Subject: Robot for the aisle between storage rack and test cabinets

We store parts on pallets in a rack and test them in a row of cabinets opposite. The cabinets run day and night, and people still carry the pallets across. We need a rail-guided stacker robot that works the aisle between the two rows. We expect to fit out ten such aisles a year.

A loaded pallet weighs 50 kg. It is held by a tongue 28 mm wide and 12 mm thick with 4 mm edge radii, and leaves its bay on a straight pull across the aisle. The tongues' tips stand 1,000 mm from the aisle's centre line on both sides, at 850 to 2,100 mm above the floor, true to 1 mm in height. At one stop the robot should take out the tested pallet and put in a fresh one. It must still do so when one of its holding devices is out of order.

The bays spread over 9 m. We need 1 m/s along the aisle and 0.25 m/s in height. The floor is 15 m long and the ceiling 3.3 m high. Nothing may be fixed to the ceiling or to the rows, and the floor takes 3 t for the whole installation.

The site gives three-phase 380 V, 5 kW at most, and air at 6 bar. Losing either must not drop a pallet. We want an emergency stop at each end of the aisle; we fence the aisle ourselves.

Your works and suppliers cover what a machine builder normally has: moulding, forging, extrusion, castings of all kinds, sheet metal, welding with stress relief, turning, large and small milling, grinding, gear cutting, hardening, printing and coating.

---

**1. Loads to design for**

I estimate the robot at 830 kg; the drawn volumes come nearer 930 kg, which would cost about a tenth of the acceleration in section 5. The lifted parts are 132 kg of that. A holding device may fail with its pallet still in it, so I size for three pallets: 150 kg. That makes 980 kg moving along the aisle and 282 kg going up and down.

**2. Reaching both rows from a floor track**

A telescopic fork reaches both sides, but one fork holds one pallet, and the exchange needs two. I let the whole column swivel ±95° on a travelling platform instead, with a turning head on a fixed arm. The head's axis is 619 mm from the swivel axis, and the jaws' rear faces are 389 mm further out: 1,008 mm for tongues at 1,000 mm.

A swivel alone moves the head on an arc. Travel and head turn correct it together, so the jaws move straight across the aisle. This uses up to 619 mm of travel, so 10.65 m of stroke leaves 10.03 m of bays.

**3. Three grippers at 120°**

Two opposed grippers would put the second pallet against the column. At 120° one gripper faces the bay while the other starts 60° aside from the column. With three, any two are still 120° apart, so an empty one can fail.

**4. Track**

- The gauge is 750 mm. The loaded head hangs outside it and takes about half the load off the far rail, so plain wheels could lift when the robot hits its end buffers. Size 30 profile rails also hold against lift. The worst pair of blocks carries 980 × 9.81 / 2 + 282 × 9.81 × 619 / 750 = 7.1 kN, or 3.5 kN a block, and about 4 kN on one block when the head stands diagonally, against 38.7 kN.
- Solid iron beams of 140 × 127 mm would weigh 3.1 t over both runs, more than the floor allows. A rail-like section has a 140 mm foot, 32 mm web and 75 mm head.
- At 120 beams a year I sand-cast them in 2 m lengths, with 1.5° draft and 3 mm of stock on sole and crown. The rail seat, its 4 mm shoulder and the rack seat are milled.
- A 16 mm dowel aligns each joint, and the rail runs 480 mm past it.

**5. Travel drive**

- A 4.8 N m servo, a 10:1 worm gearbox at 0.8 efficiency and a 72 mm pinion give 4.8 × 10 × 0.8 / 0.036 = 1,067 N: 1.1 m/s² with 980 kg. At 3,000 rpm it reaches 1.13 m/s.
- The pinion hangs below the platform, so a bearing sits close above it in a quill. At the 3,000 N peak the shaft's bearing groove sees 3,193 N × 79 mm on 28.6 mm diameter: 110 MPa nominal in bending, hence 42CrMo4. The groove's notch effect under repeated load still has to be worked out before release.
- The drive plate shifts in wide holes to set backlash.
- Two shock absorbers close each end. They share 490 J of motion plus 3,000 N × 0.1 m of drive push, 790 J, and each takes 1,100 J.

**6. Swivel**

An enclosed slewing drive of 61:1 gives 4.8 × 61 × 0.4 = 117 N m. The loaded head makes about 150 kg m², so 30°/s takes 0.7 s. The load tilts it with 282 × 9.81 × 0.619 = 1.7 kN m, against 30 kN m. Its 180 mm bore passes the cables.

**7. Column and lift**

- With no top rail, stiffness sets the section. Two welded box posts, 50 × 120 mm each, leave a slot between them for the screw, which stands on the swivel axis. Together they have 12.2 million mm⁴ without the wings. Three pallets tilt the raised carriage by about 0.65 mrad, or 0.7 mm at the jaws.
- A belt would be lighter but needs a catch in case it breaks. I take a 40 × 20 ball screw, hung from its upper bearings.
- Lifting needs 282 × 9.81 = 2,766 N. The servo, 3:1 gearbox and screw give about 3,800 N, and 0.33 m/s at full motor speed. The screw runs back under load, so the motor has a brake: 8 N m for 2.9 N m.
- The arm's moment puts 1.7 kN m / 0.33 m / 2 = 2.6 kN on each lift block, against 38.7 kN.

**8. Turning head**

An 18-tooth pinion drives a 108-tooth slewing ring. With a 20:1 gearbox and 0.85 efficiency a 1.27 N m servo gives 130 N m. A slip ring carries air, valve supply and bus, so the head turns without end. The arm plate lies below the grippers' sweep.

**9. Grippers**

- Friction pads would let go as air pressure falls. Here the tongue rests in grooves 12.3 mm high, and check valves keep the jaws shut.
- The check valves would also keep a failed gripper locked on its pallet. A hand valve on each valve unit therefore cuts off the air and vents both cylinders. Its knob must be pressed before it turns, so a knock can't free a pallet.
- A 2.5 mm flare on each groove flank catches a tongue up to 2.6 mm high or low.
- Shut, the groove floors would be 27 mm apart, so they clamp the 28 mm tongue before the jaws meet.
- Two 32 mm cylinders push 2 × 483 N = 966 N at 6 bar. Slanted cam slots halve their 25 mm stroke to 12.5 mm a jaw, which gives about 870 N at each jaw after friction.

**10. Cables**

The floor chain bends at 125 mm, just over ten times its 12 mm cable. A trough guides it over the last 8 m. A narrow chain feeds the carriage. A loop under the platform takes up the swivel's twist.

**Making**

- Plates and brackets: S235, laser- or flame-cut. Bearing faces are ground or milled.
- Column and carriage: welded, stress-relieved, then machined as wholes, so rail seats and post tops are cut true to each other.
- Arm cover: sand-cast A356, with draft and bosses for its screws.
- Gripper frames and turning plate: aluminium, to save lifted and turned mass. Jaws, carriers and yokes are 7075.
- Cam plate: 42CrMo4, hardened for the followers that roll in its slots.
- Pinions: hobbed and case-hardened 16MnCr5.
- Bought: servos, gearboxes, rails, racks, screw, slewing units, cylinders, valves, slip ring, chains, switches.

**Assembly and service**

1. Anchor the floor plates, join the beams on their dowels, jack them into line and clamp them.
2. Fit racks and rails, slide on the blocks, close the ends.
3. Build the platform with its drives on the bench and screw it to the blocks.
4. Fit swivel table, column, lift rails, screw and lift drive.
5. Fit carriage, arm, head and slip ring.
6. Build each gripper on the bench and screw it into its seat; one can be changed alone.
7. A lubricator feeds the travel blocks. Racks, screw and the other guides are greased by hand.

**Check against the brief**

| Target | Verdict |
|---|---|
| Bays over 9 m | Met: 10.03 m |
| Tongue tips at 1,000 mm | Met: 1,008 mm |
| Tongue heights 850 to 2,100 mm | Met: 763 to 2,313 mm |
| 1 m/s and 0.25 m/s | Met: 1.13 and 0.33 m/s at full motor speed |
| 1 mm height error | To be tested: 1 mm plus 0.7 mm of post bending, against 2.6 mm; play in bearings and guides comes on top and has to be worked out against the 0.9 mm left |
| 50 kg pallets | To be tested: drives and main guides carry three by the sums above, but how firmly the 20 mm thick jaws hold a pallet against tipping depends on where its centre lies: I need that point from you to calculate jaws and jaw guides before release |
| Exchange at one stop | To be tested: as the head draws back, the second pallet swings toward the column, so its width sets the limit. After 619 × (1 − cos 60°) = 310 mm of pull the two stand in line, so a pallet that needs that much or more misses this and needs the other head named under weak spots; please send me its size |
| One holding device failed | To be tested with the exchange if that gripper is empty; missed while it still holds a pallet |
| Ceiling 3.3 m, floor 15 m | Met: 2.91 m with the cable loop, 13.1 m; all anchors are in the floor, none in ceiling or rows |
| 3 t | To be tested by weighing: 2.38 t estimated, but the drawn volumes come nearer 2.7 t, with pallets and control cabinet on top. Three pallets make it 2.85 t, so if the cabinet weighs over 0.15 t, it must stand off this floor or the beams must become lighter |
| 5 kW | To be tested: the motors' outputs total 4.9 kW and losses come on top, so all four may not run at full power together; the controller is set at commissioning to cap the whole robot's draw, brakes and controls included, at 5 kW, which can slow combined moves |
| Loss of power or air | To be tested: brakes and check valves hold |
| Service day and night | Not shown: the life of gearboxes, screw, guides and cables follows from your number of exchanges a day, which I still need |
| Emergency stops | Met: one post at each end, outside the robot's reach: at least 1.0 m from the head's axis even when the robot stands on its end buffers, where the jaws reach 0.41 m and a pallet may add 0.5 m |

Weak spots: a loaded gripper may not turn past the column. Three pallets can therefore hang on the head but cannot all be brought forward, and a gripper that fails with its pallet must be freed by hand. For that the robot first sets the pallet down in a free bay, and someone then goes in and turns that gripper's hand valve, so that the robot can draw back without the pallet. The exchange has to wait meanwhile: can you accept that? If not, a head that turns past the column with all three grippers loaded has to be worked out from your pallet's size; the model below doesn't have one. Racks, screw and jaws run open, so the robot depends on your fence. Its gate must have a locking switch in the emergency stop circuit that lets nobody in before the robot stands still, but always opens from inside. I supply this switch with the control cabinet, for you to fit to the gate, and I won't release the robot before it is fitted and tested.

design.py (build123d, millimetres) builds the pieces and their assembly, and ends with product, the parts list, where each made piece names the folder of its shop programs. Its other words: bodies: what moves as one, the first standing still; joins: how the copies of a body hold; joints: a tree, each at 0 in the pose drawn; stops: copies that meet at the end of a range; loops: pins that close a linkage; couples: gears, screws, belts and cables; cables: drawn only; order: each copy with the way it comes from, and how far; show: about six seconds of the product at work; stands: false if it is held, hung or bolted down; mounted: what a wall, door or bench holds; along: threaded on before the wire is fixed; carries: the load of its use; yearly: how many are made in a year; spec: the ratings, loads, sizes and flows of such a product; turn: leaves its place by turning; drives: what moves each axis; tools: tool points with their payload; tolerances: datums, sizes and fits that matter, by piece. Part 1 of 6:

FILE: design.py
"""Rail-guided stacker handling robot: travel, column swivel, lift, and a turning head with three two-jaw grippers."""
import math
from functools import cache
from itertools import accumulate

from build123d import *


UP, DOWN, RIGHT, LEFT, BACK, FRONT = (0, 0, 1), (0, 0, -1), (1, 0, 0), (-1, 0, 0), (0, 1, 0), (0, -1, 0)
SIDES = (-1, 1)


def grid(xs, ys, zs):
    return [(x, y, z) for x in xs for y in ys for z in zs]


def both(*sizes):
    return [side * size for size in sizes for side in SIDES]


def row(count, pitch):
    return [(k - (count - 1) / 2) * pitch for k in range(count)]


def polar(radius, angle):
    return radius * math.cos(math.radians(angle)), radius * math.sin(math.radians(angle))


def circle_of(diameter, count, start, z):
    return [(*polar(diameter / 2, start + 360 * k / count), z) for k in range(count)]


# Metric screws: pitch, clearance hole, counterbore and its depth, head and hexagon socket (ISO 4762)
PITCH = {3: 0.5, 4: 0.7, 5: 0.8, 6: 1, 8: 1.25, 10: 1.5, 12: 1.75, 16: 2}
CLEAR = {3: 3.4, 4: 4.5, 5: 5.5, 6: 6.6, 8: 9, 10: 11, 12: 13.5, 16: 17.5}
SINK_D = {3: 6.5, 4: 8, 5: 10, 6: 11, 8: 15, 10: 18, 12: 20}
SINK = {3: 3.5, 4: 4.5, 5: 5.5, 6: 6.5, 8: 9, 10: 11, 12: 13}
HEAD_D = {3: 5.5, 4: 7, 5: 8.5, 6: 10, 8: 13, 10: 16, 12: 18, 16: 24}
SOCKET = {3: 2.5, 4: 3, 5: 4, 6: 5, 8: 6, 10: 8, 12: 10, 16: 14}
KEYS = {14: (5, 2), 16: (5, 2), 19: (6, 2.5), 22: (6, 2.5), 25: (8, 3)}  # DIN 6885: width, height above the shaft
KEY_PLAY, LEAD_IN, SLIP, RUN = 0.3, 0.5, 0.02, 0.1
PRESS, BEARING_FIT, SENSE = 0.04, 0.01, 3  # interference of pins and of k5 journals; gap between a switch and its target
PRESSURE_ANGLE, BACKLASH = 20, 0.08  # backlash as a share of the module

# Profile rails and their blocks
RAIL_30 = dict(w=28, h=26, waist=20.5, pitch=80, hole=9, head=14, sink=12)
RAIL_20 = dict(w=20, h=17.5, waist=14.6, pitch=60, hole=6, head=9.5, sink=8.5)
TRAVEL_BLOCK = dict(h=42, gap=6, w=90, body=58, flange=16, length=97.4, steel=70, along=52, across=72, m=10, deep=16)
LIFT_BLOCK = dict(h=45, gap=6, w=60, body=60, flange=10, length=97.4, steel=70, along=40, across=40, m=8, deep=12)
GRIP_BLOCK = dict(h=30, gap=4.6, w=44, body=44, flange=8, length=77.5, steel=50.5, along=36, across=32, m=5, deep=6)
CAP_T = 3.5

# Servo motors: flange, its thickness, body, encoder cap, pilot, bolt circle and screw, shaft, sockets (thread, across, from the flange)
SERVO_130 = dict(frame=130, flange=12, length=150, cap=35, pilot=110, circle=145, m=8, shaft=22, shaft_l=48, sockets=[(23, 0, 70), (23, 0, 125)])
SERVO_110 = dict(frame=110, flange=12, length=135, cap=20, pilot=95, circle=130, m=8, shaft=19, shaft_l=40, sockets=[(23, 0, 60), (23, 0, 120)])
SERVO_60B = dict(frame=60, flange=8, length=135, cap=15, pilot=50, circle=70, m=5, shaft=14, shaft_l=30, sockets=[(12, -9, 122), (12, 9, 122)])
PILOT_H = 3
PLUGS = {23: dict(socket=20, grip=10, d=30, height=62, outlet=42), 12: dict(socket=9, grip=6, d=16, height=15, outlet=22)}
GLANDS = {12: (14, 19), 16: (18, 21), 20: (24, 24)}  # metric cable glands for 3 to 6.5, 5 to 9 and 7 to 13 mm: across flats, height

# Track: modules as long as one rack
GAUGE, MODULES, TRACK_START = 750, 6, -4410
RACK_M, RACK_TEETH, RACK_W, RACK_H, RACK_Z = 3, 212, 30, 30, 81
MODULE = RACK_TEETH * math.pi * RACK_M
BEAM_L = 1997.8  # butted lengths that fit the gantry mill
RAIL_L, RAIL_SHIFT = 1998, 6 * RAIL_30["pitch"]  # rails bridge the joints of the beams and end over floor plates
SHOULDER_H = 4  # the edge that a size 30 rail is pushed against
BEAM_DOWEL, BEAM_DOWEL_DEPTH, BEAM_DOWEL_FIT = (16, 40), 21, 0.01  # an ISO 8734 m6 pin in H7 holes, a light fit that grey iron bears
PAD_T, PAD_W, PAD_L, PAD_Y = 10, 230, 140, 35
ANCHOR_X, ANCHOR_Y, ANCHOR_HOLE = 96, 48, 18  # beside the outer clamps
JOINT_PLATE_L, JOINT_CLAMP_Y = 230, 45
FOOT_W, FOOT_T, FOOT_SLOPE, FOOT_R, FOOT_EDGE_R = 140, 13, 1 / 4, 25, 2
WEB_T, HEAD_W, HEAD_Z, HEAD_T, HEAD_SLOPE, NECK_R, CHIN_R, CROWN_R = 30, 75, 103, 34, 1 / 7, 6, 4, 13
WEB_STOCK = 2  # depth of the racks' seat on the web's outer side, and of their screws' spot faces on the inner
CAST_STOCK, DRAFT = 3, 1.5
RAIL_Z = HEAD_Z + HEAD_T
TRAVEL_RAIL_HOLES, RACK_HOLES = row(25, RAIL_30["pitch"]), row(10, 200)
BEAM_RAIL_HOLES = [(y - RAIL_SHIFT + MODULE / 2) % MODULE - MODULE / 2 for y in TRAVEL_RAIL_HOLES]
RAIL_CUT, RAIL_CUT_GAP, RACK_END_GAP = RAIL_SHIFT - RAIL_L / 2, 2, 0.6  # one rail of each run is cut in two for its ends
RAIL_SPANS = {"Travel rail": both(RAIL_L / 2), "Long end rail": (RAIL_CUT + RAIL_CUT_GAP, RAIL_L / 2), "Short end rail": (-RAIL_L / 2, RAIL_CUT - RAIL_CUT_GAP)}
END_HOLE_X, END_HOLE_Z = 20, 50
HEEL_L, HEEL_W, HEEL_H, CLAMP_X, CLAMP_Y = 34, 48, 17, 89, 20
JACK_Y, JACK_Z, JACK_R, JACK_BLEND, JACK_SCREW, JACK_HEAD = -50, 10, 14, 9, (10, 40), (16, 6.4)
CLAMP_W, CLAMP_H, CLAMP_HEEL, CLAMP_ARCH, CLAMP_TOE, CLAMP_BROW, CLAMP_NOSE_R = 45, 39, 9, (9, 22), (27, 40), 23, 4
LOW_CLAMP_H, LOW_CLAMP_ARCH, LOW_CLAMP_M = 31, (9, 14), 8  # the outer clamps, which the pinion passes over
WASHER_12 = (13, 24, 2.5)  # ISO 7089
END_T, END_TOP = 25, 235
ABSORBER = dict(d=45, length=190, flange=56, flange_t=12, holes=42, rod=14, cap=35, cap_t=16, stroke=100)
FLAG_W, FLAG_FOOT, FLAG_H, FLAG_T, FLAG_AHEAD = 180, 50, 80, 4, 240  # braking from 1 m/s takes 195 of the 240 before each end
FLAG_COUNT = 2  # butted at each end, they also cover the absorbers' stroke
TRAVEL_RANGE = (-3750, 6900)

# Drag chains: width, height, pitch, side band, bend radius, links in one length
FLOOR_CHAIN = dict(w=112, h=38, pitch=50, band=9, radius=125, links=10, bend_links=8)  # the radius, ten times its thickest cable
LIFT_CHAIN = dict(w=40, h=30, pitch=40, band=5, radius=75, links=19, bend_links=6)  # the radius, ten times its thickest cable
DECK_CHAIN = dict(w=40, h=30, pitch=30, band=5)
CHAIN_X, CHAIN_START, CHAIN_END, CHAIN_LYING, CHAIN_UPPER = -196, -4400, 480, 17, 7
TROUGH_L, TROUGH_H, TROUGH_T, TROUGH_FOOT, TROUGH_FLARE, TROUGH_PLAY = 1994, 90, 2, 30, (20, 70), 2  # where the upper run glides on the lower
TROUGH_MODULES, TROUGH_NOTCH, TROUGH_HOLES = 4, (230, 12), [(19, y) for y in both(330, 670, 960)]
CHAIN_TAB, CHAIN_TAB_T, CHAIN_TAB_SINK = 40, 6, 3
LIFT_CHAIN_X, LIFT_CHAIN_Y, LIFT_CHAIN_TOP = -45, 130, 2310
CHAIN_Z = FLOOR_CHAIN["h"] / 2
CHAIN_TOP_Z, STANDING_Y = CHAIN_Z + 2 * FLOOR_CHAIN["radius"], LIFT_CHAIN_Y + 2 * LIFT_CHAIN["radius"]
FEED_BOX, FEED_Y, FEED_PLUG, FEED_PITCH = (240, 100, 110), CHAIN_START - 400, (26, 50), 36

# Platform: its seats are milled one step below the plate's skin
PLATFORM, PLATFORM_T, SEAT_STEP, BLOCK_Y = 1100, 32, 1, 400
PLATFORM_Z = RAIL_Z + TRAVEL_BLOCK["h"] - SEAT_STEP
DECK_Z = PLATFORM_Z + PLATFORM_T
SEAT_Z = DECK_Z - SEAT_STEP
WINDOW, WINDOW_AT, DECK_BORE = (320, 220), (40, 360), 200
BOX, BOX_R, BOX_AT, BOX_HOLE = (146, 100, 110), 14, (143, -370), (120, 76)
CABLE_WAYS = [((110, 66), (CHAIN_X, 365)), ((70, 110), (-57, -330)), ((50, 100), (-263, -262))]  # size and place: floor chain, swivel motor, travel motor
PUMP, PUMP_AT = (80, 80, 60), (290, 230)
EARTHS, END_EARTH_Z, EARTH_WASHER, EARTH_LUG_T, EARTH_LUG_L = [(129, -222), (-310, 270)], 85, (6.4, 11, 0.7), 1, 22  # M6 earth points
TRUNK_XS, TRUNK_CLIP_YS = (-250, -198, -146, -94, -42), (155, -170)  # travel, signal, swivel, lift and head cables under the deck
EAR, EAR_T = 9, 4  # mounting ears of boxes: screw beyond the wall, thickness
DECK_CHAIN_AT, DECK_CHAIN_HEADINGS = (-275, -345), (-90, -90, -75, -45, -15, 0, 0, 0, 0, 0, 15, 30, 30, 45, 75)  # it lies on its side; one heading a link
DECK_CHAIN_EARS = ((0, -1), (7, 1), (14, 1))  # link and side
POST_AT, POST_D, POST_H, POST_THREAD = (-5, -320), 18, 185, (8, 16)  # the swivel table's corners pass outside its switch's range
TRAY_Z, TRAY_T, TRAY_X, TRAY_WIDE_X, TRAY_BACK, TRAY_STRAP = 54, 4, 464, 425, 75, 40
TRAY_POSTS, TRAY_POST_D, TRAY_POST_THREAD = [(514, -480), (525, 52)], 25, (8, 16)
TRAVEL_SWITCH_AT = (536, -300)
SWITCH, SWITCH_NOSE, SWITCH_HOLES = (28, 18, 18), 18, both(5)

# Emergency stop stations, on posts beyond the robot's reach at both ends of the aisle
STOP_POSTS = [(-1650, -4600), (-700, 8200)]
STOP_POST, STOP_POST_WALL, STOP_POST_CLIP_ZS = (40, 40, 1000), 3, (200, 800)
STOP_FOOT, STOP_FOOT_HOLES, STOP_SHELF, STOP_PLATE_T = 150, both(55), 80, 8
ESTOP_A = 68  # box, square
ESTOP_H = 53  # box height, without the button
ESTOP_BASE_H = 27  # height of the grey base
ESTOP_WALL = 2.5  # wall thickness
ESTOP_FIX_X = 40  # fixing holes apart, across
ESTOP_FIX_Y = 54  # fixing holes apart, top to bottom
ESTOP_FIX = 4.5  # fixing hole
ESTOP_ENTRY = 20.4  # cable entry hole, top and bottom
ESTOP_COLLAR = 29.5  # collar diameter
ESTOP_COLLAR_H = 11  # collar height
ESTOP_HEAD = 40  # mushroom head diameter
ESTOP_HEAD_H = 19  # head height
ESTOP_RISE = 39  # head's top above the lid
ESTOP_TRAVEL = 5  # travel to the latch
ESTOP_GUARD = 0  # guard ring height, 0 for none

# Travel drive
TRAVEL_TEETH, TRAVEL_RATIO, DRIVE_Y = 24, 10, -100
DRIVE_X = GAUGE / 2 + WEB_T / 2 + RACK_H - RACK_M + RACK_M * TRAVEL_TEETH / 2
DRIVE_PLATE, DRIVE_PLATE_X, DRIVE_PLATE_T = (310, 250), -78, 29
DRIVE_HOLE, DRIVE_HOLES = 15.5, [(-205, 108), (50, 108), (50, -108), (-45, -108)]
WORM_BOX, WORM_BOX_H, WORM_CENTRES, WORM_FLANGE = 144, 104, 63, 82  # size 63 worm gearbox
WORM_BOLTS = [(x, y) for x in both(52) for y in both(28)]
WORM_FOOT, WORM_FOOT_SLOT = (40, 2, 22), (30, 8.5)
QUILL_D, QUILL_L, QUILL_FLANGE, QUILL_FLANGE_T, QUILL_LIP, QUILL_FLOAT = 80, 83, 140, 20, 4, 1
QUILL_Z = SEAT_Z + DRIVE_PLATE_T
WORM_BOX_Z = QUILL_Z + QUILL_FLANGE_T
BEARING_6206, BEARING_6205 = (30, 62, 16), (25, 52, 15)  # 7206 has the sizes of 6206
CIRCLIPS = {25: (23.9, 1.2, 31), 30: (28.6, 1.5, 37)}  # DIN 471: groove, thickness, outside
PINION_Z, PINION_HUB, PINION_L = RACK_Z - RACK_W / 2, 50, 50
SHAFT_D, SHAFT_Z, SHAFT_COLLAR, SHAFT_THREAD, KEY_L = 25, PINION_Z - 4, 36, (8, 18), 40
SHAFT_BEARING_Z = QUILL_Z - QUILL_L + QUILL_LIP + QUILL_FLOAT
SHAFT_L = WORM_BOX_Z + WORM_BOX_H - 2 - SHAFT_Z
KEY_ZS = (PINION_Z + PINION_L / 2, WORM_BOX_Z + WORM_BOX_H / 2)

# Swivel
SWIVEL_POSE, SWIVEL_RANGE, SWIVEL_RATIO = -4.5, 95, 61
RISER_D, RISER_BORE, RISER_H = 320, 220, 49
SLEW_D, SLEW_H, SLEW_TOP, SLEW_RING_D, SLEW_BORE = 380, 105, 134, 300, 180
SLEW_WORM, SLEW_FLANGE_Y = (-210, 53), -240
RISER_BOLTS, TABLE_BOLTS = (270, 12, 15), (260, 12, 15)  # circle, count, first angle
TABLE_T, BASE_T = 24, 39
TABLE_Z = SEAT_Z + RISER_H + SLEW_TOP
OVERRUN = 3  # degrees from the end of a rotary axis's range to its buffer
SWIVEL_STOP_R, SWIVEL_STOP, SWIVEL_STOP_NECK, SWIVEL_STOP_HOLES = 215, (130, 40, 179), (30, 50), both(20, 50)
SWIVEL_PAD, SWIVEL_PAD_PLATE, SWIVEL_PAD_HOLES = (22, 35, 30), (48, 35, 4), [(-28, y) for y in both(9)]
SWIVEL_PAD_Y = (SWIVEL_PAD[1] - SWIVEL_STOP[1]) / 2  # flush with the stop's inner face, so that the targets pass outside
SWIVEL_DOG, SWIVEL_DOG_R, SWIVEL_DOG_HOLES = (30, 64, 22), 197, both(16)
SWIVEL_TARGET_M, SWIVEL_TARGET_R, SWIVEL_TARGET_PAST = 8, 246, 2.5  # two screw heads under the table trip the limit switch
HOME_FLAG_W, HOME_FLAG_T, HOME_FLAG_ROOT, HOME_FLAG_HOLES = 46, 4, -120, [(x, -133) for x in both(12)]
BASE_OUTLINE = [(-270, -110), (270, -110), (270, 150), (140, 295), (-140, 295), (-270, 150)]
BASE_DOWEL_D = 12
BASE_BOLTS, BASE_DOWELS = [(x, y) for x in both(165, 225) for y in (-45, 35, 115)], [(x, -5) for x in both(202)]
EYE_BOLTS = [(x, 255) for x in both(60)]  # lifting threads

# Column: two box posts with wings, the screw on the swivel axis between them
COLUMN_Z, COLUMN_H, GUIDE_X, SEAT_Y = TABLE_Z + TABLE_T + BASE_T, 2085, 95, -100
COLUMN_STOCK = 3  # on the posts' tops, which are faced after welding
BAR_W, SEAT_BAR_T, BACK_BAR_T, SIDE_W, SIDE_T, SIDE_INSET = 50, 25, 20, 75, 10, 4
BACK_Y = SEAT_Y + SEAT_BAR_T + SIDE_W + BACK_BAR_T
RIB_W, RIB_ZS, RIB_SNIPE = BAR_W - 2 * (SIDE_INSET + SIDE_T), (520, 1060, 1600), 5
WING_H, WING_T, WING_FOOT, WING_TIP, WING_SETBACK = 1605, 15, 148, 42, 5
STAY_FOOT, STAY_X, STAY_SLOT, STAY_SLOT_AT = 265, 102, (200, 56), (50, 260)
POST_CLIP_Y, POST_CLIP_ZS = -50, (600, 1500)
FOOT_SLOT, FOOT_SLOT_Y = (120, 50), 74
CHAIN_GUIDE, CHAIN_GUIDE_WALL = (50, 40, 1920), 4
CHAIN_LUG_W, CHAIN_LUG_T, CHAIN_LUG_Y, CHAIN_LUG_ZS = 20, 10, 35, (1450, 1870)
LIFT_RAIL_L, LIFT_RAIL_HOLES = 2080, row(26, RAIL_30["pitch"])
TOP_Z, TOP = COLUMN_Z + COLUMN_H, (240, 200, 39)
BAR_HOLE_X = 12
BOTTOM_SWITCH_X, BOTTOM_SWITCH_Z = -83, 70
TOP_SWITCH_X, TOP_SWITCH_Z, TOP_SWITCH_NOSE = 10, 10, 82
SCREW_D, SCREW_LEAD, SCREW_END, LIFT_RATIO, LIFT_RANGE = 40, 20, 22, 3, (-830, 720)
BALL_TRACK, BALL_CIRCLE = 6.6, 41.4
NUT_D, NUT_L, NUT_FLANGE, NUT_FLANGE_T, NUT_FLATS = 63, 93, 93, 14, 70  # DIN 69051 flanged nut
NUT_HOLES = [polar(39, angle) for angle in (15, 45, 135, 165, 195, 225, 315, 345)]
CUP_D, CUP_H, CUP_FLANGE, CUP_FLANGE_T, CUP_PILOT, CUP_DEPTH, CUP_BOLTS = 64, 33, 92, 8, 50, 24, (78, 4, 45)
FOOT_BEARING_Z, CUP_SEAT = COLUMN_Z + 16, CUP_FLANGE + 4
SPIGOT_H, SHIM_T, LOCKNUT, COUPLING = 2, 1, (45, 7), (56, 44)
COUPLING_HUB, COUPLING_SCREW_X, COUPLING_PLAY = 18, 20, 1  # length of a clamp hub, its screw from the axis, room at each end
HEAD_BEARING_Z = TOP_Z + TOP[2] - SPIGOT_H - SHIM_T - 2 * BEARING_6206[2]
LANTERN, LANTERN_H, LANTERN_FLOOR, LANTERN_BOLTS = 144, 63, 8, (165, 4, 45)
LIFT_GEAR = dict(frame=142, length=73, pilot=110, collar=7, shaft=25, shaft_l=29)
LIFT_GEAR_Z = TOP_Z + TOP[2] + LANTERN_H
COUPLING_Z = LIFT_GEAR_Z - LIFT_GEAR["collar"] - COUPLING_PLAY - COUPLING[1]
LANTERN_WINDOW, LANTERN_WINDOW_AT = 42, (-12, LANTERN / 2, 32)
CONDUIT_D, CONDUIT_WALL, CONDUIT_X, CONDUIT_ZS = 30, 2.5, 30, ((2365, 2760), (2520, 2600))  # the straight stretches in front and behind
CONDUIT_Y = TOP[1] / 2 + CONDUIT_D / 2
CONDUIT_ARCH = [(-22, -104, 2812), (15, -86, 2840), (60, -56, 2836), (74, 0, 2812), (66, 65, 2760), (42, 110, 2675)]  # round the lift motor's right side
SADDLE, SADDLE_GAP, SADDLE_HOLES = (56, 34, 20), 1, both(21.5)
TIE_Z, TIE_W, TIE_T = 2752, 4.8, 1.4

# Carriage and arm
CARRIAGE, CARRIAGE_Z, LIFT_BLOCK_ZS = (250, 24, 450), 1340, (60, 390)
CARRIAGE_Y = SEAT_Y - LIFT_BLOCK["h"]
NUT_BLOCK_W, NUT_BLOCK_H, NUT_BLOCK_Z, NUT_BLOCK_BACK = 124, 80, 15, 50
NUT_BLOCK_BOLTS = [(x, z) for x in both(30) for z in (17, 63)]
SLING_HOLES = [(x, z) for x in both(30) for z in (170, 330)]
CARRIAGE_LAND, CARRIAGE_LAND_Z = 126, 140  # what stays of the plate's back when its seats are milled
CABLE_SLOT, CABLE_SLOT_Z = (116, 28), 118
BUFFER_AT, LUG, LUG_Z = (42, -75), (40, 95, 30), 380
LIFT_BUFFER, LIFT_BUFFER_STUD = (50, 60), (10, 18)
HEAD_BOX, HEAD_BOX_AT = (64, 50, 45), (12, -62)
ANGLE_T, ANGLE_HOLES, ANGLE_START = 6, (5, 35), -8  # chain angle
CHEEK_T, CHEEK_L, CHEEK_ZS, CHEEK_RAKE, CHEEK_NOSE = 15, 285, (22, 121), 60, 6
COVER_W, COVER_L, COVER_R, COVER_T, COVER_GAP = 276, 320, 80, 5, 4
BANDS, BAND_H, BAND_STEP, BAND_R = 5, 24, 7, 16
COVER_BOSS, COVER_BOLTS = 20, [(x, y) for x in both(125) for y in (-45, -225)]
COVER_PORT, COVER_PORT_Y, COVER_SLIT = (78, 44), -215, 12
TURN_Y = CARRIAGE_Y - CARRIAGE[1] - 450
DISC_D, DISC_T, DISC_BORE, DISC_RECESS = 380, 19, 100, 2
LOBE_W, LOBE_R, DISC_BOLTS = 160, 227, [(x, y) for x in both(58) for y in (150, 200)]  # the turn drive's seat stays inside the grippers' sweep
ARM_W, ARM_T, ARM_YS = 300, 19, (128, CARRIAGE_Y - CARRIAGE[1] - TURN_Y - 8)
ARM_WINDOW, ARM_NOTCH = 70, (130, 92)  # for the turn gearbox, and for its motor's plugs
DISC_Z = CARRIAGE_Z + CHEEK_ZS[1] + ARM_T
ARM_BOLTS = [(x, y) for x in both(GUIDE_X) for y in (190, 265, 340, 415)]
GUARD_R, GUARD_T, GUARD_H, GUARD_ARC, GUARD_HOLES = DISC_D / 2 + RUN, 2, 56, 270, row(7, 42)
HUB_CAP_D, HUB_CAP_H, HUB_CAP_BORE, HUB_CAP_FLOOR, HUB_CAP_NOTCH, HUB_CAP_BOLTS = 150, 20, 116, 3, 50, (133, 4, 45)
SLIP_RING_BOLTS = (60, 4, 45)
TURN_SWITCH, TURN_SWITCH_Y, TURN_SWITCH_HOLES = (55, 40, 48), 256, both(12)
CLIP, CLIP_BORE, CLIP_AT = (28, 20, 42), 24, (132, 146)  # cable hangers
CLIP_EYE = (CLIP[0] - 2, CLIP[2] - CLIP[0] / 2 - 2)

# Head turn: without end, through a slip ring with an air passage
TURN_M, RING_TEETH, TURN_TEETH, TURN_RATIO = 3, 108, 18, 20
TURN_POSE = 360 / RING_TEETH
TURN_CENTRES = TURN_M * (RING_TEETH + TURN_TEETH) / 2
RING_BORE, RING_RACE, RING_H, RING_STEP = 180, 260, 40, 5
INNER_BOLTS, OUTER_BOLTS, RING_DOWELS = (215, 12, 15), (290, 8, 22.5), (290, 2, 0)
TURN_GEAR = dict(frame=60, length=100, pilot=50, shaft=16, shaft_l=49, inlet=65, drop=70)
TURN_GEAR_BOLTS, TURN_FACE = (70, 4, 45), 26
SLIP_RING, SLIP_RING_HUB, SLIP_RING_FLAT, SLIP_RING_SOCKET_XS = (78, 76), 40, 32, row(3, 17)
TORQUE_ARM, TORQUE_ARM_SINK = (58, 14, 1.5), 7
TURN_PINION_Z = DISC_T + RING_STEP
PLATE_D, PLATE_T, PLATE_BORE, DOWEL_SLOT = 460, 15, 90, (12, 8)
PLATE_Z = DISC_Z + DISC_T + RING_H + PLATE_T

# Grippers: x across, y from the head's axis, z from their seats in the turning plate
GRIPPERS, GRIP_H, GRIP_SEAT_Y, PAYLOAD = 3, 76, 153, 50
ROOF_W, ROOF_T, ROOF_TAIL_W, ROOF_YS = 170, 12, 60, (198, 235, 410)
FLANK_X, FLANK_T, FLANK_YS, FLANK_TAIL_H, FLANK_NOSE_ZS = 68, 16, (161, 218, 232, 338), 32, (20, 45)
FLANK_BOLT_YS, ROOF_BOLT_YS = (173, 201), (245, 285, 325)
JAW_W, JAW_T, JAW_H, JAW_GAP, JAW_STROKE = 58, 20, 82, 1, 12.5
JAW_NOTCH, JAW_NOTCH_Z, JAW_NOTCH_R = (13, 12), 43, 3.5  # shut, the two grooves are 1 narrower than a pallet's 28 x 12 tongue, whose edges have R4
JAW_NOTCH_PLAY, JAW_FLARE = 0.3, (4, 2.5)  # depth and rise of the lead-in on each flank
JAW_X, JAW_BOLTS = (JAW_W + JAW_GAP) / 2, [(x, 30) for x in both(13)]
JAW_RAIL_Y, JAW_RAIL_L, JAW_BLOCK_X, GRIP_RAIL_HOLES = 365, 190, 44, row(3, RAIL_20["pitch"])
CARRIER_XS, CARRIER_T, CARRIER_H, CARRIER_EAR, CARRIER_SINK = (6, 52, 85), 48, 55, 20, 5
BLOCK_Z = GRIP_H - GRIP_BLOCK["h"]
JAW_Z = BLOCK_Z - CARRIER_H
FOLLOWER_X, FOLLOWER, FOLLOWER_STUD, FOLLOWER_SHANK, FOLLOWER_COLLAR = 26, (16, 11), (6, 16), 8, (12, 0.6)  # cam follower KR16, its stud half plain and half threaded
FOLLOWER_THREAD = (FOLLOWER_STUD[0], FOLLOWER_STUD[1] - FOLLOWER_SHANK)
CAM_W, CAM_T, CAM_YS, CAM_PLAY, CAM_OVERRUN, CAM_SINK = 110, 10, (232, 384), 0.15, 2, 6
CAM_RAIL_Y, CAM_RAIL_L, CAM_BLOCK_Y, CAM_POST = 270, 140, 274, (44, 50, 56)
CAM_Z = BLOCK_Z - CAM_POST[2] - CAM_T
# Compact air cylinder, ISO 21287, bore 32
CYLINDER_E = 47  # body, both ways
CYLINDER_LEN = 69  # body length
CYLINDER_TG = 32.5  # fixing holes apart, both ways
CYLINDER_RT = 6  # thread in both ends of the fixing holes
CYLINDER_THRU = 5.1  # fixing hole between the threads, for a long screw one size smaller
CYLINDER_ROD = 12  # rod diameter
CYLINDER_AF = 10  # across the rod's flats
CYLINDER_WH = 7  # rod's shoulder before the body, rod in
CYLINDER_KD = 8  # rod's thread
CYLINDER_DEEP = 14  # depth of the rod's inside thread, 0 if outside
CYLINDER_STUD = 0  # length of the rod's outside thread, 0 if inside
CYLINDER_EE = 9.73  # air port's thread diameter: M5 or G1/8 (9.73)
CYLINDER_PL = 8.2  # ports from the body's ends
CYLINDER_SEAT = 9  # centring hole in the rear face, 2 deep
STROKE = 25
CYLINDER_X, CYLINDER_Y, CYLINDER_Z = 31, 292, -46  # the middle of its front face
AIR_PITCH, AIR_PORT_DEPTH, AIR_WAY, TUBE_D = 0.907, 7.5, 2.8, 4  # G1/8
ELBOW = dict(thread=6, hexagon=13, hexagon_h=5, body=10.5, height=13, reach=18.5)
MOUNT, MOUNT_BORE, MOUNT_BOLT_ZS = (2 * FLANK_X - FLANK_T, 16, 48), 18, both(6.5)
YOKE, YOKE_BOSS, YOKE_BOLT_XS = (96, 16, 38), (16, 12), both(38)
SHIELD_T, SHIELD_YS, SHIELD_Z, SHIELD_RAKE, SHIELD_BOLT_YS = 5, (237, 338), -65, 14, (265, 305)
SHIELD_SLOT, SHIELD_SLOT_Z, SHIELD_SLOTS = (12, 4), 40, row(4, 24)
EYE, EYE_LENS, EYE_HOLES, EYES_AT = (26, 12, 12), (10, 2), both(8), ((306, -43), (254, -57))  # one sees the pallet in the jaws, one the bay beyond
JAW_SWITCHES_AT = ((-34, 246), (34, 302))  # they see the cam slide's block, shut and open
VALVE, VALVE_Y, VALVE_KNOB = (110, 56, 36), 110, (24, 14)  # the knob of its hand valve: diameter, height


# ---------------------------------------------------------------- features that many pieces share

def facing(points, way):
    """A place at each point, with its z along way."""
    return [Plane(origin=point, z_dir=way).location for point in points]


def level(points, z):
    return [(x, y, z) for x, y in points]


def drill(points, way, d, depth):
    """Holes into a face that looks along way."""
    with Locations(*facing(points, way)):
        Cylinder(d / 2, depth, align=(Align.CENTER, Align.CENTER, Align.MAX), mode=Mode.SUBTRACT)


def counterbore(points, way, m, depth, sink=None):
    drill(points, way, CLEAR[m], depth)
    drill(points, way, SINK_D[m], sink or SINK[m])


def dowel_hole(point, way, d, depth):
    """Blind and reamed, with the drill's point."""
    drill([point], way, d, depth)
    with Locations(facing([point], way)[0] * Pos(0, 0, -depth)):
        Cone(0, d / 2, 0.3 * d, align=(Align.CENTER, Align.CENTER, Align.MAX), mode=Mode.SUBTRACT)


def seat(points, way, d, depth):
    """A fitting bore with its lead-in chamfer."""
    drill(points, way, d, depth)
    with Locations(*facing(points, way)):
        Cone(d / 2, d / 2 + LEAD_IN, LEAD_IN, align=(Align.CENTER, Align.CENTER, Align.MAX), mode=Mode.SUBTRACT)


def boss(points, way, d, height, mode=Mode.ADD):
    with Locations(*facing(points, way)):
        Cylinder(d / 2, height, align=(Align.CENTER, Align.CENTER, Align.MIN), mode=mode)


def slab(length, width, height, at=((0, 0, 0),), mode=Mode.ADD):
    """Boxes that stand on the points."""
    with Locations(*at):
        Box(length, width, height, align=(Align.CENTER, Align.CENTER, Align.MIN), mode=mode)


def outline(points, plane=Plane.XY, radius=0):
    with BuildSketch(plane) as shape:
        with BuildLine():
            Polyline(*points, close=True)
        make_face()
        if radius:
            fillet(shape.vertices(), radius)
    return shape.sketch


def strip(points, radius, thickness, plane):
    """The section of a bent sheet: points on its middle line, radius inside the bends."""
    with BuildSketch(plane) as section:
        with BuildLine():
            FilletPolyline(*points, radius=radius + thickness / 2)
        trace(line_width=thickness)
    return section.sketch


def gear(module, teeth, plane=Plane.XY):
    """Involute spur gear, one tooth on +x."""
    angle = math.radians(PRESSURE_ANGLE)
    pitch = module * teeth / 2
    base, tip, root = pitch * math.cos(angle), pitch + module, pitch - 1.25 * module

    def half(r):
        roll = math.acos(min(base / r, 1))
        return math.degrees((math.pi / 2 - BACKLASH) / teeth + math.tan(angle) - angle - math.tan(roll) + roll)

    start = max(base, root)
    radii = [start + (tip - start) * (k / 5) ** 1.5 for k in range(6)]
    with BuildSketch(plane) as wheel:
        with BuildLine():
            for k in range(teeth):
                mid, step = 360 * k / teeth, 360 / teeth
                for side in SIDES:
                    Spline(*[polar(r, mid + side * half(r)) for r in radii])
                    if root < start:
                        Line(polar(root, mid + side * half(root)), polar(start, mid + side * half(start)))
                ThreePointArc(polar(tip, mid - half(tip)), polar(tip, mid), polar(tip, mid + half(tip)))
                ThreePointArc(polar(root, mid + half(root)), polar(root, mid + step / 2), polar(root, mid + step - half(root)))
        make_face()
    return wheel.sketch


def rack(module, teeth, height, short=RUN):
    """A rack's side: along x, its back on z = 0, both ends just short of the middle of a gap."""
    pitch, slope = math.pi * module, math.tan(math.radians(PRESSURE_ANGLE))
    end, root = teeth * pitch / 2 - short, height - 2.25 * module
    tip_w, root_w = pitch / 4 - module * slope, pitch / 4 + 1.25 * module * slope
    flanks = [p for x in row(teeth, pitch) for p in ((x - root_w, root), (x - tip_w, height), (x + tip_w, height), (x + root_w, root))]
    return outline([(-end, 0), (-end, root), *flanks, (end, root), (end, 0)], Plane.XZ)


def keyed_bore(d, z, length):
    """A bore along z from z upward, with its DIN 6885 keyway toward +x."""
    width, height = KEYS[d]
    reach = d / 2 + height + KEY_PLAY
    boss([(0, 0, z)], UP, d, length, Mode.SUBTRACT)
    slab(reach, width, length, [(reach / 2, 0, z)], Mode.SUBTRACT)


def fitted_key(d, z, length):
    """The key that a bought shaft comes with."""
    width, height = KEYS[d]
    slab(d / 2 + height, width, length, [((d / 2 + height) / 2, 0, z)])


def block_holes(block, x, y):
    """The screws of a rail block whose rail runs along the first coordinate."""
    return [(x + u, y + v) for u in both(block["along"] / 2) for v in both(block["across"] / 2)]


def ears(box, at=(0, 0)):
    return [(at[0], at[1] + y) for y in both(box[1] / 2 + EAR)]


def plan(places, points):
    """Where the points (x, y) of a piece lie on the plate that it stands on."""
    return [tuple((place * Pos(point)).position)[:2] for place in places for point in points]


TRAVEL_BLOCKS = [(x, y) for x in both(GAUGE / 2) for y in both(BLOCK_Y)]
TRAVEL_BLOCK_BOLTS = [(v, u) for x, y in TRAVEL_BLOCKS for u, v in block_holes(TRAVEL_BLOCK, y, x)]
LIFT_BLOCK_BOLTS = [(v, u) for x in both(GUIDE_X) for z in LIFT_BLOCK_ZS for u, v in block_holes(LIFT_BLOCK, z, x)]
STATIONS = [Rot(0, 0, 180 + 360 * k / GRIPPERS) for k in range(GRIPPERS)]  # front, right, left
FLANK_BOLTS = [(x, y) for x in both(FLANK_X) for y in FLANK_BOLT_YS]
VALVE_BOLTS = [(x, VALVE_Y) for x in both(VALVE[0] / 2 + EAR)]
GRIP_RAIL_BOLTS = [(x, JAW_RAIL_Y) for x in GRIP_RAIL_HOLES] + [(0, CAM_RAIL_Y + y) for y in GRIP_RAIL_HOLES]
CAM_BOLTS = [(x, y) for y, x in block_holes(GRIP_BLOCK, CAM_BLOCK_Y, 0)]
CARRIER_BOLTS = block_holes(GRIP_BLOCK, JAW_BLOCK_X, 0)  # two through the body, two through the ear
CYLINDER_HOLES = [(u, v) for u in both(CYLINDER_TG / 2) for v in both(CYLINDER_TG / 2)]
CYLINDER_BOLTS = [(x + u, v) for x in both(CYLINDER_X) for u, v in CYLINDER_HOLES]
MOUNT_Y, YOKE_Y = CYLINDER_Y - MOUNT[1] / 2, CAM_YS[0] + YOKE[1] / 2
SWIVEL_DOG_X = (SWIVEL_STOP_NECK[0] + SWIVEL_DOG[0]) / 2 + SWIVEL_PAD_PLATE[2] + SWIVEL_PAD[2]  # where a dog meets its buffer
SWIVEL_DOGS = [Rot(0, 0, -side * (SWIVEL_RANGE + OVERRUN)) * Pos(side * SWIVEL_DOG_X, SWIVEL_DOG_R) for side in SIDES]
SWIVEL_DOG_BOLTS = plan(SWIVEL_DOGS, [(0, y) for y in SWIVEL_DOG_HOLES])
SWIVEL_TARGETS = [polar(SWIVEL_TARGET_R, 90 + angle) for angle in both(SWIVEL_RANGE + SWIVEL_TARGET_PAST)]
SWIVEL_PAD_Z, SWIVEL_LIMIT_Z = SWIVEL_STOP[2] - SWIVEL_PAD[0] / 2, TABLE_Z - DECK_Z - SWIVEL_TARGET_M - SENSE - SWITCH_NOSE
DRIVE_BOLTS = [(DRIVE_X + x, DRIVE_Y + y) for x, y in DRIVE_HOLES]
BOX_BOLTS = ears(BOX, BOX_AT) + ears(PUMP, PUMP_AT)
STOP_BOLTS = [(side * ESTOP_FIX_X / 2, side * ESTOP_FIX_Y / 2) for side in SIDES]
TRUNK_CLIP_BOLTS = [(x + CLIP_EYE[0], y) for y, xs in zip(TRUNK_CLIP_YS, (TRUNK_XS, TRUNK_XS[:3])) for x in xs]
DECK_CHAIN_PINS = list(accumulate((Vector(polar(DECK_CHAIN["pitch"], angle)) for angle in DECK_CHAIN_HEADINGS), initial=Vector()))
DECK_CHAIN_LINKS = [Pos((a + b) / 2) * Rot(0, 0, angle) for a, b, angle in zip(DECK_CHAIN_PINS, DECK_CHAIN_PINS[1:], DECK_CHAIN_HEADINGS)]
DECK_CHAIN_FEET = [DECK_CHAIN_LINKS[k] * Rot(0, 0, 90 * side) * Pos(DECK_CHAIN["h"] / 2 + EAR, 0) for k, side in DECK_CHAIN_EARS]
DECK_CHAIN_BOLTS = plan([Pos(DECK_CHAIN_AT) * foot for foot in DECK_CHAIN_FEET], [(0, 0)])
CHAIN_BOLTS = [(CHAIN_X + x, CHAIN_END - CHAIN_TAB / 2) for x in both(FLOOR_CHAIN["w"] / 2 - 8)]
SIDE_Y = SEAT_Y + SEAT_BAR_T + SIDE_W / 2
STRAP_Y = (TRAY_STRAP - PLATFORM) / 2
TOP_BOLTS = [(x, SEAT_Y + SEAT_BAR_T / 2) for x in both(GUIDE_X - BAR_HOLE_X, GUIDE_X + BAR_HOLE_X)] + [(x, BACK_Y - BACK_BAR_T / 2) for x in both(GUIDE_X + BAR_HOLE_X)]
TOP_DOWELS = [(x, BACK_Y - BACK_BAR_T / 2) for x in both(GUIDE_X - BAR_HOLE_X)]
HEAD_BOX_BOLTS = [(HEAD_BOX_AT[0] + x, HEAD_BOX_AT[1]) for x in both(HEAD_BOX[0] / 2 + EAR)]
LIFT_CHAIN_L = LIFT_CHAIN["links"] * LIFT_CHAIN["pitch"]
ANGLE_Y = LIFT_CHAIN_Y + LIFT_CHAIN["h"] / 2
NUT_Z = CARRIAGE_Z + NUT_BLOCK_Z
ANGLE_H = LIFT_CHAIN_TOP - LIFT_CHAIN_L - NUT_Z - NUT_BLOCK_H


# ---------------------------------------------------------------- track

def make_floor_plate():
    with BuildPart() as plate:
        with BuildSketch():
            RectangleRounded(PAD_W, PAD_L, 6)
        extrude(amount=PAD_T)
        drill(grid([ANCHOR_X], both(ANCHOR_Y), [PAD_T]), UP, ANCHOR_HOLE, PAD_T)  # for M16 chemical anchors
        drill([(CLAMP_X, 0, PAD_T)], UP, LOW_CLAMP_M, PAD_T)
    return plate.part


def make_joint_plate():
    """Carries the ends of two beams."""
    with BuildPart() as plate:
        with BuildSketch():
            with Locations(((PAD_W - FOOT_W) / 4, 0)):
                RectangleRounded((PAD_W + FOOT_W) / 2, JOINT_PLATE_L, 6)
        extrude(amount=PAD_T)
        drill(grid([ANCHOR_X], both(JOINT_CLAMP_Y + ANCHOR_Y), [PAD_T]), UP, ANCHOR_HOLE, PAD_T)
        drill(grid([CLAMP_X], both(JOINT_CLAMP_Y), [PAD_T]), UP, LOW_CLAMP_M, PAD_T)
    return plate.part


def corner_at(shape, point):
    return shape.vertices().sort_by_distance(point)[0]


def make_clamp_block():
    """The seat of the clamp's heel, and the round boss whose jack screw pushes the beam into line."""
    with BuildPart() as block:
        with BuildSketch(Plane.YZ) as side:
            with Locations((JACK_Y, JACK_Z)):
                Circle(JACK_R)
                Rectangle(2 * JACK_R, JACK_R, align=(Align.CENTER, Align.MIN), mode=Mode.INTERSECT)
            with Locations((JACK_Y, 0)):
                Rectangle(2 * JACK_R, JACK_Z, align=(Align.CENTER, Align.MIN))
                Rectangle(HEEL_W / 2 - JACK_Y, HEEL_H, align=Align.MIN)
            fillet(corner_at(side, (JACK_Y + JACK_R, HEEL_H)), JACK_BLEND)
        extrude(amount=HEEL_L / 2, both=True)
        drill([(0, 0, HEEL_H)], UP, 12, HEEL_H)
        drill([(HEEL_L / 2, JACK_Y, JACK_Z)], RIGHT, JACK_SCREW[0], HEEL_L)
    return block.part


def bridge_clamp(seat_z, arch, top, m):
    """Arches from its heel to its toe on the slope of the beam's foot; the screw pulls between the two. z = 0 is the floor plate's top."""
    heel, brow = (CLAMP_HEEL - HEEL_L / 2, seat_z), (CLAMP_BROW, top)
    toe, tip = ((x, FOOT_T + FOOT_SLOPE * (x - CLAMP_X + FOOT_W / 2)) for x in CLAMP_TOE)
    with BuildPart() as clamp:
        with BuildSketch(Plane.XZ) as side:
            with BuildLine():
                Polyline(toe, tip, brow, (-HEEL_L / 2, top), (-HEEL_L / 2, seat_z), heel)
                ThreePointArc(heel, arch, toe)
            make_face()
            fillet([corner_at(side, tip), corner_at(side, brow)], CLAMP_NOSE_R)
        extrude(amount=CLAMP_W / 2, both=True)
        drill([(0, 0, top)], UP, CLEAR[m], top)
    return clamp.part


def make_beam_clamp():
    return bridge_clamp(HEEL_H, CLAMP_ARCH, CLAMP_H, 12)


def make_low_clamp():
    return bridge_clamp(0, LOW_CLAMP_ARCH, LOW_CLAMP_H, LOW_CLAMP_M)


def beam_section():
    """The rail-like section as cast, with stock and draft on its sole and crown; +x is the outer side."""
    sole, crown, lean, corners = PAD_T - CAST_STOCK, RAIL_Z + SHOULDER_H + CAST_STOCK, math.tan(math.radians(DRAFT)), []
    for side, web, ridge in ((1, WEB_T / 2 + WEB_STOCK, sole - lean * FOOT_W / 2), (-1, WEB_T / 2, crown + lean * HEAD_W / 2)):
        half = [(FOOT_W / 2, sole, 0), (FOOT_W / 2, PAD_T + FOOT_T, FOOT_EDGE_R), (web, PAD_T + FOOT_T + FOOT_SLOPE * (FOOT_W / 2 - web), FOOT_R),
                (web, HEAD_Z, NECK_R), (HEAD_W / 2, HEAD_Z + HEAD_SLOPE * (HEAD_W / 2 - web), CHIN_R), (HEAD_W / 2, crown, CROWN_R)]
        corners += [((0, ridge), 0), *[((side * x, z), radius) for x, z, radius in half[::side]]]
    with BuildSketch(Plane.XZ) as section:
        Polygon(*[point for point, _ in corners], align=None)
        for point, radius in corners:
            if radius:
                fillet(corner_at(section, point), radius)
    return section.sketch


def make_beam(rack_holes=()):
    with BuildPart() as beam:
        extrude(beam_section(), BEAM_L / 2, both=True)
        slab(2 * FOOT_W, BEAM_L, RAIL_Z + SHOULDER_H - PAD_T, [(0, 0, PAD_T)], Mode.INTERSECT)
        slab(HEAD_W, BEAM_L, SHOULDER_H, [((RAIL_30["w"] - HEAD_W) / 2, 0, RAIL_Z)], Mode.SUBTRACT)  # size 30 profile rail
        drill(grid([0], BEAM_RAIL_HOLES, [RAIL_Z]), UP, 8, 20)
        dowel_hole((0, BEAM_L / 2, HEAD_Z + HEAD_T / 2), BACK, BEAM_DOWEL[0], BEAM_DOWEL_DEPTH)
        dowel_hole((0, -BEAM_L / 2, HEAD_Z + HEAD_T / 2), FRONT, BEAM_DOWEL[0], BEAM_DOWEL_DEPTH)
        for side in SIDES:  # any beam can end the track
            drill([(x, side * BEAM_L / 2, z) for x, _, z in END_BOLTS], (0, side, 0), 12, 26)
        if rack_holes:
            slab(WEB_STOCK, BEAM_L, RACK_W + 1, [((WEB_T + WEB_STOCK) / 2, 0, RACK_Z - (RACK_W + 1) / 2)], Mode.SUBTRACT)
            drill(grid([WEB_T / 2], rack_holes, [RACK_Z]), RIGHT, 12.5, WEB_T)  # wide, to set the racks in pitch
            drill(grid([-WEB_T / 2], rack_holes, [RACK_Z]), LEFT, SINK_D[12], WEB_STOCK)  # spot faces
    return beam.part


def make_rack_beam():
    return make_beam(RACK_HOLES)


TROUGH_LINE = [tuple(Vector(TROUGH_T / 2, TROUGH_H) + Vector(polar(*TROUGH_FLARE)))[:2], (TROUGH_T / 2, TROUGH_H), (TROUGH_T / 2, TROUGH_T / 2), (TROUGH_FOOT, TROUGH_T / 2)]


def make_trough_side():
    """Two of them keep the floor chain's upper run on the lower; the foot is notched for the floor plates."""
    with BuildPart() as side:
        extrude(strip(TROUGH_LINE, TROUGH_T, TROUGH_T, Plane.XZ), TROUGH_L / 2, both=True)
        slab(2 * TROUGH_FOOT, *TROUGH_NOTCH, grid([0], both(MODULE / 4), [0]), Mode.SUBTRACT)
        drill(level(TROUGH_HOLES, TROUGH_T), UP, CLEAR[6], TROUGH_T)  # for M6 anchors
    return side.part


def make_end_plate():
    half = [(FOOT_W / 2, PAD_T), (FOOT_W / 2, END_HOLE_Z), (HEAD_W / 2, END_TOP)]
    with BuildPart() as plate:
        extrude(outline(half + [(-x, z) for x, z in reversed(half)], Plane.XZ, 8), END_T, dir=FRONT)
        drill(END_BOLTS, FRONT, CLEAR[12], END_T)
        drill([(0, 0, ABSORBER_Z)], BACK, ABSORBER["cap"] + 3, END_T)
        drill([(x, 0, ABSORBER_Z + z) for x, z in ABSORBER_HOLES], BACK, 8, END_T)
        drill([(0, 0, END_EARTH_Z)], BACK, 6, END_T)
    return plate.part


END_BOLTS = grid(both(END_HOLE_X), [-END_T], [HEAD_Z + HEAD_T / 2]) + [(0, -END_T, END_HOLE_Z)]
ABSORBER_Z, ABSORBER_HOLES = PLATFORM_Z + PLATFORM_T / 2, [(u, v) for u in both(ABSORBER["holes"] / 2) for v in both(ABSORBER["holes"] / 2)]
FLAG_HOLES = [(FLAG_FOOT - 16, y) for y in both(FLAG_W / 2 - 16)]
FLAG_LINE = [(FLAG_FOOT, FLAG_T / 2), (FLAG_T / 2, FLAG_T / 2), (FLAG_T / 2, FLAG_H)]


def make_limit_flag():
    with BuildPart() as flag:
        extrude(strip(FLAG_LINE, FLAG_T, FLAG_T, Plane.XZ), FLAG_W / 2, both=True)
        drill(level(FLAG_HOLES, FLAG_T), UP, CLEAR[8], FLAG_T)
    return flag.part


def make_stop_post_foot():
    with BuildPart() as foot:
        with BuildSketch():
            RectangleRounded(STOP_FOOT, STOP_FOOT, 10)
        extrude(amount=STOP_PLATE_T)
        drill(grid(STOP_FOOT_HOLES, STOP_FOOT_HOLES, [STOP_PLATE_T]), UP, CLEAR[10], STOP_PLATE_T)  # for M10 anchors
        drill([(0, 0, STOP_PLATE_T)], UP, CLEAR[10], STOP_PLATE_T)  # vents the post
    return foot.part


def make_stop_post():
    width, depth, height = STOP_POST
    with BuildPart() as post:
        with BuildSketch():
            RectangleRounded(width, depth, 2 * STOP_POST_WALL)
            RectangleRounded(width - 2 * STOP_POST_WALL, depth - 2 * STOP_POST_WALL, STOP_POST_WALL, mode=Mode.SUBTRACT)
        extrude(amount=height)
        drill(grid([0], [depth / 2], STOP_POST_CLIP_ZS), BACK, 5, STOP_POST_WALL)
    return post.part


def make_stop_post_shelf():
    with BuildPart() as shelf:
        with BuildSketch():
            RectangleRounded(STOP_SHELF, STOP_SHELF, 10)
        extrude(amount=-STOP_PLATE_T)
        drill(level(STOP_BOLTS, 0), UP, 4, STOP_PLATE_T)
    return shelf.part

# ---------------------------------------------------------------- platform and travel drive

def make_platform():
    top, pad = PLATFORM_T, (TRAVEL_BLOCK["w"] + 14, TRAVEL_BLOCK["length"] + 14)
    with BuildPart() as plate:
        with BuildSketch():
            RectangleRounded(PLATFORM, PLATFORM, 5)
            Circle(DECK_BORE / 2, mode=Mode.SUBTRACT)
            with Locations(WINDOW_AT):
                RectangleRounded(*WINDOW, 40, mode=Mode.SUBTRACT)
            for size, place in [(BOX_HOLE, BOX_AT), *CABLE_WAYS]:
                with Locations(place):
                    RectangleRounded(*size, 15, mode=Mode.SUBTRACT)
            with Locations((DRIVE_X, DRIVE_Y)):
                Circle(QUILL_D / 2 + 5, mode=Mode.SUBTRACT)
        extrude(amount=top)
        with BuildSketch():  # seats of the four blocks
            with Locations(*TRAVEL_BLOCKS):
                RectangleRounded(*pad, 8)
        extrude(amount=SEAT_STEP, mode=Mode.SUBTRACT)
        with BuildSketch(Plane.XY.offset(top)):  # seats of the riser and the drive plate
            Circle(RISER_D / 2 + 3)
            with Locations((DRIVE_X + DRIVE_PLATE_X, DRIVE_Y)):
                RectangleRounded(DRIVE_PLATE[0] + 10, DRIVE_PLATE[1] + 6, 10)
        extrude(amount=-SEAT_STEP, mode=Mode.SUBTRACT)
        counterbore(level(TRAVEL_BLOCK_BOLTS, top), UP, 10, top)
        drill(circle_of(*RISER_BOLTS, top), UP, CLEAR[12], top)
        drill(level(DRIVE_BOLTS, top), UP, 12, top)
        drill(level(BOX_BOLTS + DECK_CHAIN_BOLTS + CHAIN_BOLTS, top), UP, 5, 12)
        drill(level(TRUNK_CLIP_BOLTS, 0), DOWN, 5, 12)
        drill(level(EARTHS, top), UP, 6, 12)
        drill(grid(SWIVEL_STOP_HOLES, [SWIVEL_STOP_R], [top]), UP, CLEAR[12], top)
        drill(level([*TRAY_POSTS, POST_AT], top), UP, CLEAR[8], top)
        drill([(PLATFORM / 2, STRAP_Y, top / 2)], RIGHT, 8, 16)
    return plate.part


PEDESTAL_H = CHAIN_TOP_Z - CHAIN_Z - DECK_Z


def make_chain_pedestal():
    """Holds the floor chain's moving end two bend radii over the lying run."""
    with BuildPart() as pedestal:
        slab(FLOOR_CHAIN["w"], CHAIN_TAB, PEDESTAL_H, [(0, -CHAIN_TAB / 2, 0)])
        drill([(x, y, PEDESTAL_H) for x, y, _ in chain_tab_holes(FLOOR_CHAIN)], UP, CLEAR[5], PEDESTAL_H)
    return pedestal.part


def make_drive_plate():
    """Shifts in its wide holes to set the pinion's backlash."""
    with BuildPart() as plate:
        with BuildSketch():
            with Locations((DRIVE_PLATE_X, 0)):
                RectangleRounded(*DRIVE_PLATE, 10)
        extrude(amount=DRIVE_PLATE_T)
        drill(level(DRIVE_HOLES, DRIVE_PLATE_T), UP, DRIVE_HOLE, DRIVE_PLATE_T)
        seat([(0, 0, DRIVE_PLATE_T)], UP, QUILL_D, DRIVE_PLATE_T)
        drill(level(WORM_BOLTS, DRIVE_PLATE_T), UP, 8, DRIVE_PLATE_T)
    return plate.part


def quill_section():
    r, bore, top, c = QUILL_D / 2 - SLIP, BEARING_6206[1] / 2, QUILL_FLANGE_T + PILOT_H, LEAD_IN
    return [(bore - 4, -QUILL_L), (r - c, -QUILL_L), (r, c - QUILL_L), (r, 0), (QUILL_FLANGE / 2, 0), (QUILL_FLANGE / 2, QUILL_FLANGE_T), (r, QUILL_FLANGE_T),
            (r, top - c), (r - c, top), (bore + c, top), (bore, top - c), (bore, QUILL_LIP - QUILL_L), (bore - 4, QUILL_LIP - QUILL_L)]


def make_quill():
    """Centres the worm gearbox and carries the shaft's bearing down to the pinion. The gearbox locates the shaft; the outer ring floats over the lip."""
    with BuildPart() as quill:
        revolve(outline(quill_section(), Plane.XZ), Axis.Z)
        drill(level(WORM_BOLTS, QUILL_FLANGE_T), UP, CLEAR[8], QUILL_FLANGE_T)
    return quill.part


# From the lower end: diameter and upper end of each step, then the two circlip grooves with their upper flanks
SHAFT_STEPS = [(SHAFT_D - SLIP, PINION_Z + PINION_L - SHAFT_Z), (BEARING_6206[0] + BEARING_FIT, SHAFT_BEARING_Z + BEARING_6206[2] - SHAFT_Z),
               (SHAFT_COLLAR, WORM_BOX_Z + PILOT_H + 1 - SHAFT_Z), (SHAFT_D - SLIP, SHAFT_L)]
SHAFT_GROOVES = [(SHAFT_D, PINION_Z - SHAFT_Z), (BEARING_6206[0], SHAFT_BEARING_Z - SHAFT_Z)]
KEY_H, KEYSEAT = 7, 4


def circlip_groove(d, top):
    groove, thickness, outside = CIRCLIPS[d]
    with BuildSketch(Plane.XY.offset(top)) as ring:
        Circle(outside / 2)
        Circle(groove / 2, mode=Mode.SUBTRACT)
    extrude(ring.sketch, -(thickness + RUN), mode=Mode.SUBTRACT)


def make_pinion_shaft():
    with BuildPart() as shaft:
        start = 0
        for d, end in SHAFT_STEPS:
            boss([(0, 0, start)], UP, d, end - start)
            start = end
        rims = shaft.edges().filter_by(GeomType.CIRCLE).sort_by(Axis.Z)
        chamfer([rims[0], rims[-1]], LEAD_IN)
        for d, top in SHAFT_GROOVES:
            circlip_groove(d, top)
        with BuildSketch(Plane.YZ.offset(SHAFT_D / 2 - KEYSEAT)):
            with Locations(*[(0, z - SHAFT_Z) for z in KEY_ZS]):
                SlotOverall(KEY_L, KEYS[SHAFT_D][0], rotation=90)
        extrude(amount=KEYSEAT, mode=Mode.SUBTRACT)
        drill([(0, 0, SHAFT_L)], UP, *SHAFT_THREAD)
    return shaft.part


def pinion(module, teeth, face, bore, hub=None):  # the radii that hob and broach leave in roots and keyway are left out
    with BuildPart() as wheel:
        extrude(gear(module, teeth), face, dir=UP)
        length = face
        if hub:
            boss([(0, 0, face)], UP, *hub)
            length += hub[1]
        seat([(0, 0, length)], UP, bore, length)
        seat([(0, 0, 0)], DOWN, bore, length)
        if bore in KEYS:
            keyed_bore(bore, 0, length)
    return wheel.part


def make_travel_pinion():
    return pinion(RACK_M, TRAVEL_TEETH, RACK_W, SHAFT_D, (PINION_HUB, PINION_L - RACK_W))


TRAY_EDGE = PLATFORM / 2 - TRAY_T  # where the strap's bend begins
TRAY_OUTLINE = [(TRAY_X, -PLATFORM / 2), (TRAY_EDGE, -PLATFORM / 2), (TRAY_EDGE, TRAY_BACK), (TRAY_WIDE_X, TRAY_BACK), (TRAY_WIDE_X, DRIVE_Y - 60), (TRAY_X, DRIVE_Y - 120)]
STRAP_LINE = [(TRAY_EDGE - 10, TRAY_T / 2), ((PLATFORM + TRAY_T) / 2, TRAY_T / 2), ((PLATFORM + TRAY_T) / 2, DECK_Z - TRAY_Z)]
TRAVEL_SWITCH_BOLTS = [(TRAVEL_SWITCH_AT[0], TRAVEL_SWITCH_AT[1] + y) for y in SWITCH_HOLES]


def make_pinion_guard():
    with BuildPart() as tray:
        extrude(outline(TRAY_OUTLINE), TRAY_T, dir=UP)
        extrude(strip(STRAP_LINE, TRAY_T, TRAY_T, Plane.XZ.offset(-STRAP_Y)), TRAY_STRAP / 2, both=True)
        drill(level(TRAY_POSTS, TRAY_T), UP, CLEAR[8], TRAY_T)
        drill(level(TRAVEL_SWITCH_BOLTS, TRAY_T), UP, 3, TRAY_T)
        drill([(PLATFORM / 2 + TRAY_T, STRAP_Y, PLATFORM_Z + PLATFORM_T / 2 - TRAY_Z)], RIGHT, CLEAR[8], TRAY_T)
    return tray.part


TRAY_POST_L = PLATFORM_Z - TRAY_Z - TRAY_T


def make_guard_post():
    with BuildPart() as post:
        boss([(0, 0, 0)], UP, TRAY_POST_D, TRAY_POST_L)
        drill([(0, 0, 0)], DOWN, *TRAY_POST_THREAD)
        drill([(0, 0, TRAY_POST_L)], UP, *TRAY_POST_THREAD)
    return post.part


def make_switch_post():
    """Holds the switch that sees the home flag while the arm stands in the aisle."""
    with BuildPart() as post:
        boss([(0, 0, 0)], UP, POST_D, POST_H)
        drill([(0, 0, 0)], DOWN, *POST_THREAD)
        drill(grid(SWITCH_HOLES, [0], [POST_H]), UP, 3, 6)
    return post.part


def make_swivel_stop():
    (foot, thick, height), (neck, neck_h) = SWIVEL_STOP, SWIVEL_STOP_NECK
    half = [(foot / 2, 0), (foot / 2, neck_h), (neck / 2, height - neck_h), (neck / 2, height)]
    with BuildPart() as post:
        extrude(outline(half + [(-x, z) for x, z in reversed(half)], Plane.XZ), thick / 2, both=True)
        drill(grid(SWIVEL_STOP_HOLES, [0], [0]), DOWN, 12, 26)
        drill([(neck / 2, SWIVEL_PAD_Y + y, SWIVEL_PAD_Z + z) for z, y in SWIVEL_PAD_HOLES], RIGHT, 6, neck)
        drill(grid(SWITCH_HOLES, [thick / 2], [SWIVEL_LIMIT_Z]), BACK, 3, 9)
    return post.part


def make_swivel_dog():
    with BuildPart() as dog:
        slab(*SWIVEL_DOG)
        counterbore(grid([0], SWIVEL_DOG_HOLES, [SWIVEL_DOG[2]]), UP, 12, SWIVEL_DOG[2])
    return dog.part


HOME_FLAG_Y = POST_AT[1] + SWITCH_NOSE + SENSE + HOME_FLAG_T / 2
HOME_FLAG_LINE = [(HOME_FLAG_ROOT, HOME_FLAG_T / 2), (HOME_FLAG_Y, HOME_FLAG_T / 2), (HOME_FLAG_Y, -TABLE_T)]


def make_home_flag():
    with BuildPart() as flag:
        extrude(strip(HOME_FLAG_LINE, HOME_FLAG_T, HOME_FLAG_T, Plane.YZ), HOME_FLAG_W / 2, both=True)
        drill(level(HOME_FLAG_HOLES, HOME_FLAG_T), UP, CLEAR[5], HOME_FLAG_T)
    return flag.part
